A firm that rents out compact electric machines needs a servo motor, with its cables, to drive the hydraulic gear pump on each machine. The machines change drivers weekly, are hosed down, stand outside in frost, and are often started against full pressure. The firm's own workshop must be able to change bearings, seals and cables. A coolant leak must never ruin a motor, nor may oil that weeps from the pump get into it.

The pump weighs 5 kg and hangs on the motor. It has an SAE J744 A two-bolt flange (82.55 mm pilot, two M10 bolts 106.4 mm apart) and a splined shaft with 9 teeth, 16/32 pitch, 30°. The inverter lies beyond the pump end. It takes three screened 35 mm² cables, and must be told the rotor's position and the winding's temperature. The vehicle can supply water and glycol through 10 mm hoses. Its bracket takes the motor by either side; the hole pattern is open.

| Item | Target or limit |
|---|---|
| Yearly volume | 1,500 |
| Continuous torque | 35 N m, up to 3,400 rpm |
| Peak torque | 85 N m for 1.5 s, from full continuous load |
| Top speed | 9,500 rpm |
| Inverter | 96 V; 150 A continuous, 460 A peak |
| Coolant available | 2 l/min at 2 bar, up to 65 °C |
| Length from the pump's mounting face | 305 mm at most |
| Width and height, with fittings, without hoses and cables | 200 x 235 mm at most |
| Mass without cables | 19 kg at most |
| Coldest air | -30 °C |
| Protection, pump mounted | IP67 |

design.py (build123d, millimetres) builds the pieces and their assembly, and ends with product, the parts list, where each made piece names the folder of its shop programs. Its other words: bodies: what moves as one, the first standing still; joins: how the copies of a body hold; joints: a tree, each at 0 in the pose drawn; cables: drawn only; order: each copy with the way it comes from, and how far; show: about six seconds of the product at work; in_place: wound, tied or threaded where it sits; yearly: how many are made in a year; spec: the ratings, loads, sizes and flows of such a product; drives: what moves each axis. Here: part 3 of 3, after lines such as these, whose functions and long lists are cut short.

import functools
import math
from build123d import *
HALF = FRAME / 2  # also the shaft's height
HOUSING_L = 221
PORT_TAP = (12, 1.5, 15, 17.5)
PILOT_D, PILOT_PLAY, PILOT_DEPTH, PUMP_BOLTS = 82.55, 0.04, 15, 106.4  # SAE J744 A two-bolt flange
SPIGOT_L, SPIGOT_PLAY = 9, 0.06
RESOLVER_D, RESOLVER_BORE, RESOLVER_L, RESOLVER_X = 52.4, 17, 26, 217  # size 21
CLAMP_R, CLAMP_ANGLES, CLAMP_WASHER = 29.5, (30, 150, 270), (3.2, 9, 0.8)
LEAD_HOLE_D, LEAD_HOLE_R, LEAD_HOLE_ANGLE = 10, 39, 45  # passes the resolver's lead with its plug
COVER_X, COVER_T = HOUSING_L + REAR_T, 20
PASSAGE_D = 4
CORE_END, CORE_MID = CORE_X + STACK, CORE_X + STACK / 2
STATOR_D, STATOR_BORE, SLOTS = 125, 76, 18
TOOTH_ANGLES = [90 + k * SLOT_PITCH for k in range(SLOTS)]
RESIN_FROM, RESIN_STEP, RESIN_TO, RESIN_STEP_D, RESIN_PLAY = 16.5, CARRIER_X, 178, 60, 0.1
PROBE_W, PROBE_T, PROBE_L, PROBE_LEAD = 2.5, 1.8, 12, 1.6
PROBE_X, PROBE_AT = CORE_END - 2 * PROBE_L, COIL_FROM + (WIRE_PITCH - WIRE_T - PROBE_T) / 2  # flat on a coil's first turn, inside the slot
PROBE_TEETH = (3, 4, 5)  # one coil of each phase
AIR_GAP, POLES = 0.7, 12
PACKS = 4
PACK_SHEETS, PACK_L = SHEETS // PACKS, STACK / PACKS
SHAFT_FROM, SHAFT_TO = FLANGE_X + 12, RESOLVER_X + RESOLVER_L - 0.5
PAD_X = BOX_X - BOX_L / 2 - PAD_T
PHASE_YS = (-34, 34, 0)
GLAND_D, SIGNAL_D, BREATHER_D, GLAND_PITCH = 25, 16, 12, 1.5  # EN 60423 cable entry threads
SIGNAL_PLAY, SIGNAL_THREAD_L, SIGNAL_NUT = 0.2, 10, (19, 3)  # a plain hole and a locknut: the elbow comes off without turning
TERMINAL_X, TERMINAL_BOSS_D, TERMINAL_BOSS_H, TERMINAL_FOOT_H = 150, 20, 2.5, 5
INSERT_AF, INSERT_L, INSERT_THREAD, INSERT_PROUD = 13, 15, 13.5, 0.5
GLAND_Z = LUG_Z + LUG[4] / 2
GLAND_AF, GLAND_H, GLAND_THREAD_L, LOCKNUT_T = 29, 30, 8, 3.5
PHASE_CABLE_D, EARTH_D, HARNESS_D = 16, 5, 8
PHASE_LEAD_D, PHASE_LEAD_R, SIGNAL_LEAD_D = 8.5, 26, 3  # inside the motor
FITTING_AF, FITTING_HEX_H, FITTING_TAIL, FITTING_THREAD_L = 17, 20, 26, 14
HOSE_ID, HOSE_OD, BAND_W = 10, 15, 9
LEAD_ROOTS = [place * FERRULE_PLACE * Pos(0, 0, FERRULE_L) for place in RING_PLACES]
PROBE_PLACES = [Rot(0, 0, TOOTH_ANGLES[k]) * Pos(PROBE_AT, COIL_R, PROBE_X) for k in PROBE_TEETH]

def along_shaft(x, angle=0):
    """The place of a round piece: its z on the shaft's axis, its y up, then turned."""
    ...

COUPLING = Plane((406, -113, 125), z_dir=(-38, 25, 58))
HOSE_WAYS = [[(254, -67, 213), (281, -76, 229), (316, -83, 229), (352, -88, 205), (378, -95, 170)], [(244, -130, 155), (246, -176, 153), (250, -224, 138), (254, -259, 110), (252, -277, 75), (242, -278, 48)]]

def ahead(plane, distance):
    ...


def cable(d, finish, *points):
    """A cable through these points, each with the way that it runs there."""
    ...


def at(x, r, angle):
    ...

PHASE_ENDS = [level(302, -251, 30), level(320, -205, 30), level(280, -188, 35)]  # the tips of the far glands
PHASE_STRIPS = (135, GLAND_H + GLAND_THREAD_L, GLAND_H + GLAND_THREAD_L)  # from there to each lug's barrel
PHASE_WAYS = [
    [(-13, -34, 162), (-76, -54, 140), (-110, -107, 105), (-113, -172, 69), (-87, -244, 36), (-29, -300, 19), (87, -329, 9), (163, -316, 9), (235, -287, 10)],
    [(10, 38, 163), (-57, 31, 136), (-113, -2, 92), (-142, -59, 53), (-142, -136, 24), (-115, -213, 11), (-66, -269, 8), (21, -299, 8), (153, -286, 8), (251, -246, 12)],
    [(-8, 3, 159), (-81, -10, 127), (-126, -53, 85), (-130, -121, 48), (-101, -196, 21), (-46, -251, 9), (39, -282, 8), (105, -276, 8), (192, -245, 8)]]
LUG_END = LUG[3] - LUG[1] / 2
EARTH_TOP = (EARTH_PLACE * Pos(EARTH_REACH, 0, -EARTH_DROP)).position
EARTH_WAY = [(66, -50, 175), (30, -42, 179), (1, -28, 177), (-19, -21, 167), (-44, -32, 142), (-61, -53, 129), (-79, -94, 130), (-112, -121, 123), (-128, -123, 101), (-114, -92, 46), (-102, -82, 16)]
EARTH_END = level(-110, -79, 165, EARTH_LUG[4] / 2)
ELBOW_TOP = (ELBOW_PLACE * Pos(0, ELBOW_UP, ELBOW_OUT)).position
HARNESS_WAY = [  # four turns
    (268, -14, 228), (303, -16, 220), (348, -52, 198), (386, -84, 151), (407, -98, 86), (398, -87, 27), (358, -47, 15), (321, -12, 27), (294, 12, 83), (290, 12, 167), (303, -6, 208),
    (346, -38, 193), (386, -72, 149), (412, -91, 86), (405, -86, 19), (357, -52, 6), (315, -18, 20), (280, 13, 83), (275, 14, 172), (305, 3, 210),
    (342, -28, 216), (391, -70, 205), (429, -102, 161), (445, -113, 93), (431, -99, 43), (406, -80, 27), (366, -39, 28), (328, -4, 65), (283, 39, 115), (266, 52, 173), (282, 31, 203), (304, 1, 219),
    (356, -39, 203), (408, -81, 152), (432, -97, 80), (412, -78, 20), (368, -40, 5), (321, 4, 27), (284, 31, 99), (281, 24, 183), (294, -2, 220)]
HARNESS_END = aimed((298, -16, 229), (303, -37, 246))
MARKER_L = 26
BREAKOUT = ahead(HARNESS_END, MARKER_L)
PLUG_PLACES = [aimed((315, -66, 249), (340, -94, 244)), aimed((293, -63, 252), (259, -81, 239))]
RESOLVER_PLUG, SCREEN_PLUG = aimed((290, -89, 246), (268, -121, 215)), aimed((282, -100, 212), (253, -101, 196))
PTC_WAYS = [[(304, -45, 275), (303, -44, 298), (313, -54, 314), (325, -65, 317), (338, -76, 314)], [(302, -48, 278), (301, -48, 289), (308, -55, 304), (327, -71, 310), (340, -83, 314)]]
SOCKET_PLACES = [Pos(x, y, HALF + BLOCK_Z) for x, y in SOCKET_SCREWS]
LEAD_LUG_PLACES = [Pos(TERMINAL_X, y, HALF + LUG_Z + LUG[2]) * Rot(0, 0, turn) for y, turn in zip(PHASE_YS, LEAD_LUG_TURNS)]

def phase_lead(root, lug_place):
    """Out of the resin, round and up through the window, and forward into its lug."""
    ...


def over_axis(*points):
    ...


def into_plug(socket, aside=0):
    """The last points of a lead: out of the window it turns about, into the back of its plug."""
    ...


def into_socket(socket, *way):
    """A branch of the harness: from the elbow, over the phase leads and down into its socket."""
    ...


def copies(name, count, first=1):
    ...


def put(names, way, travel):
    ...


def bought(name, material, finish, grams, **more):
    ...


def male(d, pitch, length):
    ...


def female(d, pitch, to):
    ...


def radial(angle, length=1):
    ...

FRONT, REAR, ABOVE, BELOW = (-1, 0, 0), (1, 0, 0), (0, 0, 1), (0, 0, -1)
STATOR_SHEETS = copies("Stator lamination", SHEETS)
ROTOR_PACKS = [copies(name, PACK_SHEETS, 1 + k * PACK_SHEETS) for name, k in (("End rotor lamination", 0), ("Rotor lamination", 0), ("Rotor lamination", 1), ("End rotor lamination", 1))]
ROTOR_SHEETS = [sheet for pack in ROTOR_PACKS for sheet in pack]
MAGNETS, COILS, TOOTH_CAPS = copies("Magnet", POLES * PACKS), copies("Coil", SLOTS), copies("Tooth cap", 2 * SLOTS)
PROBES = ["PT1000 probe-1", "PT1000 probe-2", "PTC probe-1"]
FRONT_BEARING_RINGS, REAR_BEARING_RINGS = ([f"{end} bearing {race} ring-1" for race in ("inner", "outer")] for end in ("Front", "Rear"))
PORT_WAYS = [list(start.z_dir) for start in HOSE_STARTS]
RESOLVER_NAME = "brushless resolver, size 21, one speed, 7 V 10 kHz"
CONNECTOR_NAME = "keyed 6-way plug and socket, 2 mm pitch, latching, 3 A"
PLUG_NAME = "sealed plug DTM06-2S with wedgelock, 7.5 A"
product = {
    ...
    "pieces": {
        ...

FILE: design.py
        "Wave washer": bought("wave spring washer for bearing 6205, 51.6 x 43.5 x 0.6, 100 N", "spring steel", "bright steel", 2.9, flexible=True),
        "Lip seal": bought("dry-running shaft seal 30 x 62 x 7, PTFE lip in an FKM-covered case, 25 m/s", "rubber FKM", "black rubber", 36),
        "Resolver stator": bought(RESOLVER_NAME, "steel", "steel", 160),
        "Resolver rotor": bought(RESOLVER_NAME, "steel", "copper", 75),
        "Front O-ring": {"bought": "ORING 110x2", "material": "rubber FKM"},
        "Rear O-ring": {"bought": "ORING 122x2", "material": "rubber FKM"},
        "Cover O-ring": {"bought": "ORING 90x2", "material": "rubber FKM"},
        "Port O-ring": {"bought": "ORING 5.5x1.5", "material": "rubber EPDM"},
        "Front bolt": bought("hex flange bolt M6 x 20, class 8.8, yellow zinc plated, DIN 6921", "steel, class 8.8", "#a8863c yellow zinc steel", 8.7, threads=male(6, 1, 20)),
        "Rear screw": {"bought": "ISO4762 M6x25", "finish": "stainless steel"},
        "Sunk screw": {"bought": "ISO4762 M6x20", "finish": "stainless steel"},
        "Cover screw": {"bought": "ISO4762 M5x25", "finish": "stainless steel"},
        "Box screw": {"bought": "ISO4762 M5x16", "finish": "stainless steel"},
        "Block screw": {"bought": "ISO4762 M4x16", "finish": "stainless steel"},
        "Lid screw": {"bought": "ISO4762 M4x12", "finish": "stainless steel"},
        "Socket screw": {"bought": "ISO4762 M4x10", "finish": "stainless steel"},
        "End screw": {"bought": "ISO7380 M6x12", "finish": "stainless steel"},
        "End washer": bought("washer M6, DIN 440 R, 6.6 x 22 x 2, A2", "stainless steel", "stainless steel", 5.5),
        "Dowel": {"bought": "ISO2338 5x20", "finish": "stainless steel"},
        "Clamp screw": {"bought": "ISO4762 M3x8", "finish": "stainless steel"},
        "Clamp washer": bought("large washer M3, DIN 9021, 3.2 x 9 x 0.8", "steel", "zinc steel", 0.35),
        "Terminal insert": bought("blind moulded-in insert M8, grooved hexagon 13 x 15, brass", "brass", "brass", 12, threads=female(8, 1.25, -INSERT_THREAD)),
        "Terminal washer": {"bought": "ISO7089 M8", "finish": "brass"},
        "Terminal lock washer": bought("spring lock washer M8, DIN 127 B, 8.1 x 14.8 x 2, A2", "stainless steel", "stainless steel", 1.6),
        "Terminal bolt": {"bought": "ISO4017 M8x20", "finish": "stainless steel"},
        "Lead ferrule": bought("copper wire end ferrule 25 mm2 x 12, DIN 46228-1, crimped flat", "copper", "copper", 1),
        "Lead lug": bought("tubular cable lug 25 mm2, M8, palm 16", "copper, tinned", "tin", 7.5),
        "Phase lug": bought("bare ring terminal 35 mm2, M8", "copper, tinned", "tin", 11),
        "Power gland": bought("EMC brass cable gland M25 x 1.5, cable 10 to 17 mm, IP68", "brass", "nickel", 73, threads=male(GLAND_D, GLAND_PITCH, GLAND_THREAD_L)),
        "Gland locknut": bought("brass locknut M25 x 1.5", "brass", "nickel", 8, threads=female(GLAND_D, GLAND_PITCH, LOCKNUT_T)),
        "Signal gland": bought("elbow brass cable gland M16 x 1.5, long thread, cable 5 to 9 mm, IP68", "brass", "nickel", 73, threads=male(SIGNAL_D, GLAND_PITCH, SIGNAL_THREAD_L)),
        "Signal locknut": bought("brass locknut M16 x 1.5", "brass", "nickel", 3, threads=female(SIGNAL_D, GLAND_PITCH, SIGNAL_NUT[1])),
        "Signal socket": bought(CONNECTOR_NAME, "pa66", "black plastic", 1),
        "Signal plug": bought(CONNECTOR_NAME, "pa66", "white plastic", 0.6),

        "Breather": bought("membrane vent plug M12 x 1.5, IP68", "PA6", "black plastic", 3, threads=male(BREATHER_D, GLAND_PITCH, 6)),
        "Earth terminal": bought("right-angle insulated ring lug M4, 6 mm2", "copper, tinned", "#f2dc12 plastic", 1.7),
        "Earth lug": bought("bare ring terminal 6 mm2, M5", "copper, tinned", "tin", 1.8),
        "Sealing ring": bought("aluminium sealing ring DIN 7603 A 12 x 16 x 1.5", "aluminium", "aluminium", 0.35),
        "Hose fitting": bought("hose barb fitting M12x1.5, hose 10 mm, long hexagon, brass", "brass", "brass", 50, threads=male(*PORT_TAP[:2], FITTING_THREAD_L)),
        "Inlet hose": bought("clear silicone coolant hose 10 x 15, 4 bar", "silicone", "clear", 32, tube=HOSE_OD),
        "Outlet hose": bought("clear silicone coolant hose 10 x 15, 4 bar, open end", "silicone", "clear", 32, tube=HOSE_OD),
        "Hose coupling": bought("quick coupling for 10 mm hose, acetal", "acetal (POM)", "black plastic", 18),
        "Hose clamp": bought("worm drive hose clip 10-16, band 9, stainless", "stainless steel", "stainless steel", 11),
        "Shrink sleeve": bought("heat-shrink sleeve on the cable, 18 x 40", "rubber", "black rubber", 2.5),
        "Harness sleeve": bought("heat-shrink marker sleeve on the cable, 10 x 26", "rubber", "#f2d012 plastic", 1),
        "Cable tie": bought("nylon tie, 4.8 wide, drawn round the coiled harness", "pa66", "white plastic", 1.4),
        "Hose tie": bought("black nylon tie, 4.8 wide, drawn round the hose", "pa66", "black plastic", 0.8, flexible=True),
        "Probe plug": bought(PLUG_NAME, "pa66", "#8d9092 plastic", 5),
        "Plug wedge": bought(PLUG_NAME, "pa66", "#e8762a plastic", 0.4),
        "Resolver receptacle": bought("sealed receptacle plug DTM04-6P, 7.5 A", "pa66", "#8d9092 plastic", 9),
        "Screen receptacle": bought("sealed receptacle plug DTM04-2P, 7.5 A", "pa66", "#8d9092 plastic", 4),
    },
    "bodies": {
        "frame": ["Housing-1"],
        "rotor": ["Shaft-1", *ROTOR_SHEETS, *MAGNETS, "Balance disc-1", "Balance disc-2", FRONT_BEARING_RINGS[0], REAR_BEARING_RINGS[0], "Front circlip-1", "Rear circlip-1",
                  "Resolver rotor-1", "End washer-1", "End screw-1"],
    },
    # The end screw and every screw in aluminium take medium threadlocker. The sleeves are shrunk, the lugs crimped and the glands tightened on their cables.
    "joins": [
        *[[a, b, "glue"] for sheets in (STATOR_SHEETS, *ROTOR_PACKS) for a, b in zip(sheets, sheets[1:])],  # bonding varnish
        *[[sheet, "Housing-1", "press"] for sheet in STATOR_SHEETS],
        *[[sheet, "Shaft-1", "press"] for sheet in ROTOR_SHEETS],  # warmed and shrunk on; the tongues carry the torque
        *[[name, STATOR_SHEETS[0 if k < SLOTS else -1], "glue"] for k, name in enumerate(TOOTH_CAPS)],
        *[[name, "Potting-1", "glue"] for name in [STATOR_SHEETS[0], STATOR_SHEETS[-1], *copies("Slot liner", SLOTS), *COILS, *copies("Ring carrier", 3)]],
        *[[name, COILS[k], "glue"] for name, k in zip(PROBES, PROBE_TEETH)],
        *[[name, ring_name, "weld"] for k, name in enumerate(COILS) for ring_name in ("Star ring-1", f"Phase ring-{3 - k % 3}")],  # by laser
        *[[f"Lead ferrule-{k}", f"Phase ring-{k}", "weld"] for k in (1, 2, 3)],  # resistance welded, before the ring goes in
        *[[name, "Terminal block-1", "overmould"] for name in copies("Terminal insert", 3)],
        *[[name, ROTOR_PACKS[k // POLES][PACK_SHEETS // 2], "glue"] for k, name in enumerate(MAGNETS)],
        *[[name, "Shaft-1", "press"] for name in ("Balance disc-1", "Balance disc-2", FRONT_BEARING_RINGS[0], REAR_BEARING_RINGS[0])],
        *[[f"{end} bush-1", f"{end} shield-1", "press"] for end in ("Front", "Rear")],
        *[[name, "Rear shield-1", "press"] for name in copies("Dowel", 2)],
        ["Stator key-1", "Housing-1", "glue"],
        ["Lid gasket-1", "Lid-1", "glue"],
        ["Lip seal-1", "Front shield-1", "press"],
        *[[tube, f"Hose clamp-{k + 1}", "clamp"] for k, tube in enumerate(("Inlet hose-1", "Outlet hose-1", "Inlet hose-1"))],
        ["Hose tie-1", "Inlet hose-1", "tie"],
        *[[tube, barb, "press"] for tube, barb in (("Inlet hose-1", "Hose fitting-1"), ("Outlet hose-1", "Hose fitting-2"), ("Inlet hose-1", "Hose coupling-1"))],
    ],
    "joints": [{"name": "shaft", "type": "hinge", "on": "frame", "moves": "rotor", "at": [CORE_MID, 0, HALF], "axis": [1, 0, 0]}],
    # 20 turns a coil, six coils a phase in parallel. With hot magnets 150 A give 35 N m up to 3,800 rpm, and 460 A give 85 N m up to 2,600 rpm.
    # Beyond these speeds the inverter weakens the field.
    "drives": [{"joint": "shaft", "by": ["Coil-1", "Magnet-1"], "rated": 35, "peak": 85, "speed": 9500 * 6, "brake": False}],
    # Supply: three phases from the vehicle's inverter on 96 V, 150 A rated and 460 A peak, by three screened 35 mm2 cables to terminals U, V and W.
    # The inverter's I2t limit allows the peak for 4 s from the coolant's temperature, and for 2 s from rated load.
    # From each terminal a flexible 25 mm2 lead, 200 C, feeds one phase ring, each ring six coils, and the star ring closes the circuit. A 6 mm2 lead earths the case.
    # Resolver: 7 V, 10 kHz, 50 mA from the inverter, three pairs to the six-way receptacle; the screen has the two-way one.
    # Two PT1000 probes, 1 mA, have a plug each; the PTC, 2.5 V, ends in two loose wires. There is no brake and no board.
    # Under the lid the resolver and the probes each end in a six-way plug; the harness comes off with its two sockets and its elbow.
    # Fuses, contactors and the stop button are the vehicle's. The magnets give 23 V peak between lines for each 1,000 rpm, and pass the supply at 4,100 rpm.
    # So above 4,000 rpm a stop or a trip makes the inverter short the three phases (active short circuit, 220 to 265 A, which brakes the shaft);
    # only below that speed is the inverter disabled and the battery opened.
    "cables": [
        *[cable(PHASE_CABLE_D, "#f28a28 rubber", (TERMINAL_X - LUG_END, y, HALF + GLAND_Z), (PAD_X - GLAND_H, y, HALF + GLAND_Z), *way, ahead(end, 0), ahead(end, strip))
          for y, way, end, strip in zip(PHASE_YS, PHASE_WAYS, PHASE_ENDS, PHASE_STRIPS)],
        cable(EARTH_D, "#12a07c plastic", EARTH_TOP + Vector(0, 0, 4), EARTH_TOP + Vector(0, 0, 2), *EARTH_WAY, ahead(EARTH_END, 0), ahead(EARTH_END, 4)),
        cable(HARNESS_D, "black rubber", ELBOW_TOP - Vector(0, 0, 20), ELBOW_TOP, *HARNESS_WAY, ahead(HARNESS_END, 0), BREAKOUT),
        *[cable(2.5, finish, ahead(HARNESS_END, MARKER_L - 4), BREAKOUT, ahead(place, -1), ahead(place, 1))
          for finish, place in zip(("yellow plastic", "red plastic", "black plastic"), [*PLUG_PLACES, RESOLVER_PLUG])],
        cable(2, "black plastic", ahead(HARNESS_END, MARKER_L - 4), BREAKOUT, (305, -70, 238), ahead(SCREEN_PLUG, -1), ahead(SCREEN_PLUG, 1)),
        *[cable(1.5, "black plastic", ahead(HARNESS_END, MARKER_L - 4), BREAKOUT, knot, *way) for knot, way in zip(((310, -54, 261), (301, -41, 263)), PTC_WAYS)],
        *[phase_lead(root, place) for root, place in zip(LEAD_ROOTS, LEAD_LUG_PLACES)],
        *[cable(PROBE_LEAD, "white plastic", *[(along_shaft(0) * place * Pos(0, 0, z)).position for z in (PROBE_L, RESIN_TO - PROBE_X)],
                *over_axis(*way, (185 + 2 * k, -35, 31), (185 + 2 * k, -20, 45), (185 + 2 * k, -14, 62)), *into_plug(SOCKET_PLACES[1], 2 * k - 2))
          for k, (place, way) in enumerate(zip(PROBE_PLACES, ([(183, -37, 18)], [(185, -40, 6)], [(186, -39, -8), (189, -40, 8)])))],
        cable(SIGNAL_LEAD_D, "grey plastic", *[at(x, r, LEAD_HOLE_ANGLE) for x, r in ((SHAFT_TO - 1, RESOLVER_D / 2 - 1), (SHAFT_TO - 1, LEAD_HOLE_R - 10), (SHAFT_TO - 4, LEAD_HOLE_R - 3))],
              *[at(x, LEAD_HOLE_R, LEAD_HOLE_ANGLE) for x in (COVER_X - 2, COVER_X - 8, HOUSING_L - SPIGOT_L + 2)], *over_axis((203, 30, 33), (196, 26, 48), (191, 18, 64)), *into_plug(SOCKET_PLACES[0])),
        into_socket(SOCKET_PLACES[0], (202, -11, 99), (199, 0, 101), (199, 24, 102), (199, 32, 99)),
        into_socket(SOCKET_PLACES[1], (202, -17, 100), (198, -25, 103), (198, -33, 99)),
    ],
    "order": [
        *[{"group": core, "steps": [{"put": sheets[:1]}, *[put(sheet, REAR, 2) for sheet in sheets[1:]], *more]}
          for core, sheets, more in (("stator core", STATOR_SHEETS, []), *((f"pack {k + 1}", pack, [put(MAGNETS[k * POLES:(k + 1) * POLES], REAR, 30)]) for k, pack in enumerate(ROTOR_PACKS)))],
        *[{"group": f"phase {k}", "steps": [{"put": [f"Phase ring-{k}"]}, put(f"Lead ferrule-{k}", REAR, 15)]} for k in (1, 2, 3)],
        {"group": "stator", "steps": [
            {"put": ["@stator core"]}, put(copies("Slot liner", SLOTS), REAR, 110),
            *[{"put": [name], "path": [radial(a, -30), [140, 0, 0]]} for name, a in zip(COILS, TOOTH_ANGLES)], put("Star ring-1", REAR, 110),
            *[put(name, REAR, 110) for k in (1, 2, 3) for name in (f"Ring carrier-{k}", f"@phase {k}")],
            *[{"put": [name], "path": [radial(a, -25), [-30 if k < SLOTS else 70, 0, 0]]} for k, (name, a) in enumerate(zip(TOOTH_CAPS, 2 * TOOTH_ANGLES))],
            *[{"put": [name], "path": [radial(TOOTH_ANGLES[k], -15), [80, 0, 0]]} for name, k in zip(PROBES, PROBE_TEETH)],
            # After the insulation test it is potted upright, round an arbor; the leads stand out of the open top
            {"put": ["Potting-1"], "in_place": "poured"}]},
        {"group": "rotor", "steps": [
            {"put": ["Shaft-1"]}, put("Balance disc-1", REAR, 225), *[put(f"@pack {k + 1}", REAR, 220) for k in range(PACKS)],
            put("Balance disc-2", REAR, 120), put(REAR_BEARING_RINGS, REAR, 55), put("Rear circlip-1", REAR, 40)]},
        {"group": "drive end", "steps": [
            {"put": ["Front shield-1"]}, put("Front bush-1", REAR, 25), put("Front jacket gasket-1", REAR, 30), put("Front O-ring-1", REAR, 30), put(FRONT_BEARING_RINGS, REAR, 30), put("Bore circlip-1", REAR, 15),
            put("@rotor", REAR, 45), put("Front circlip-1", FRONT, 30), put("Lip seal-1", FRONT, 30)]},
        {"group": "rear end", "steps": [
            {"put": ["Rear shield-1"]}, put("Rear bush-1", FRONT, 25), put(copies("Dowel", 2), REAR, 15), put("Rear jacket gasket-1", FRONT, 30), put("Rear O-ring-1", FRONT, 30), put("Wave washer-1", FRONT, 30)]},
        {"group": "cover", "steps": [{"put": ["Rear cover-1"]}, put(["Cover O-ring-1", *copies("Port O-ring", 2)], FRONT, 10)]},  # silicone grease keeps them in their seats
        {"group": "block", "steps": [{"put": ["Terminal block-1"]}, put(copies("Terminal insert", 3), ABOVE, 25)]},  # the block is moulded round the inserts
        {"group": "lid", "steps": [{"put": ["Lid-1"]}, put("Lid gasket-1", BELOW, 10)]},
        *[{"group": f"plug {k}", "steps": [{"put": [f"Probe plug-{k}"]}, put(f"Plug wedge-{k}", PLUG_PLACES[k - 1].z_dir, 10)]} for k in (1, 2)],
        {"put": ["Housing-1"]}, put("Stator key-1", ABOVE, 15), put("@stator", REAR, 210),  # its leads are then drawn up through the window
        put("@drive end", FRONT, 260), put(copies("Front bolt", 8), FRONT, 40),
        put("@rear end", REAR, 60), put([*copies("Rear screw", 7), "Sunk screw-1"], REAR, 40),
        put(["Resolver stator-1", "Resolver rotor-1"], REAR, 35), put("End washer-1", REAR, 10), put("End screw-1", REAR, 20),  # its plug is taken up through the open window
        # Direct current from U to V and W holds the rotor while the resolver's stator is turned to read zero; then it is clamped
        *[{"put": [f"Clamp washer-{k + 1}"], "path": [radial(a, 3), [20, 0, 0]]} for k, a in enumerate(CLAMP_ANGLES)], put(copies("Clamp screw", 3), REAR, 25),
        put("@cover", REAR, 25), put(copies("Cover screw", 4), REAR, 35),  # the jacket is then proved at 6 bar, and tested for leaks and flow
        put("Box gasket-1", ABOVE, 10), put("Terminal box-1", ABOVE, 20), put(copies("Box screw", 4), ABOVE, 60), put("@block", ABOVE, 45), put(copies("Block screw", 2), ABOVE, 50),
        put(["Signal gland-1", "Breather-1"], REAR, 15), {"put": ["Signal locknut-1"], "path": [[-8, 0, 0], [0, 0, 35]]},
        put(copies("Signal socket", 2), ABOVE, 45), put(copies("Socket screw", 2), ABOVE, 50), *[{"put": [name], "path": [[-9, 0, 0], [0, 0, 40]]} for name in copies("Signal plug", 2)],
        put(copies("Phase lug", 3), FRONT, 65), put(copies("Power gland", 3), FRONT, 20),  # each cable slides straight in through its entry, and no stud is in its way
        *[put(copies(name, 3), ABOVE, 30) for name in ("Lead lug", "Terminal washer", "Terminal lock washer", "Terminal bolt")],
        put("@lid", ABOVE, 15), put("Earth terminal-1", ABOVE, 25), put(copies("Lid screw", 4), ABOVE, 25),
        *[put(f"{name}-{k + 1}", way, 20) for k, way in enumerate(PORT_WAYS) for name in ("Sealing ring", "Hose fitting")],
        *[put(f"Hose clamp-{k + 1}", way, 35) for k, way in enumerate(PORT_WAYS)],
        put("Inlet hose-1", PORT_WAYS[0], 30), put("Outlet hose-1", PORT_WAYS[1], 30),
        put("Hose tie-1", -COUPLING.z_dir, 50), put("Hose clamp-3", -COUPLING.z_dir, 20), put("Hose coupling-1", -COUPLING.z_dir, 35),
        put("Shrink sleeve-2", ABOVE, 30),
        *[step for k, end in enumerate(PHASE_ENDS) for step in (put(f"Power gland-{k + 4}", ABOVE, 30), put(f"Gland locknut-{k + 1}", end.z_dir, 10))],
        *[put(name, ABOVE, 30) for name in ["Shrink sleeve-1", *copies("Phase lug", 3, 4), "Earth lug-1", "Harness sleeve-1", *copies("Cable tie", 2)]],
        put("Screen receptacle-1", SCREEN_PLUG.z_dir, 30), put("Resolver receptacle-1", RESOLVER_PLUG.z_dir, 30), put("@plug 1", ABOVE, 30), put("@plug 2", ABOVE, 30),
    ],
    "show": [{"move": {"shaft": 720}, "seconds": 3, "steady": True}, {"move": {"shaft": 360}, "seconds": 1.5}, {"move": {"shaft": 0}, "seconds": 1.5}],
    "spec": {
        "grams": 17000,  # 16 kg for the bare motor, and an estimate of 1 kg for glands, lugs, fittings and hoses
        "volts": 96, "ip": 67,
        "mates": [["Front shield-1", f"holes {PUMP_BOLTS}"], ["Front shield-1", "M10"]],
        "flows": [{"of": "water and glycol", "bar": 2, "in": list(ahead(COUPLING, -55)), "out": list(HOSE_WAYS[1][-2]), "bore": PASSAGE_D}],
        "loads": [{"joint": "shaft", "newton_metres": 85}],
    },
}
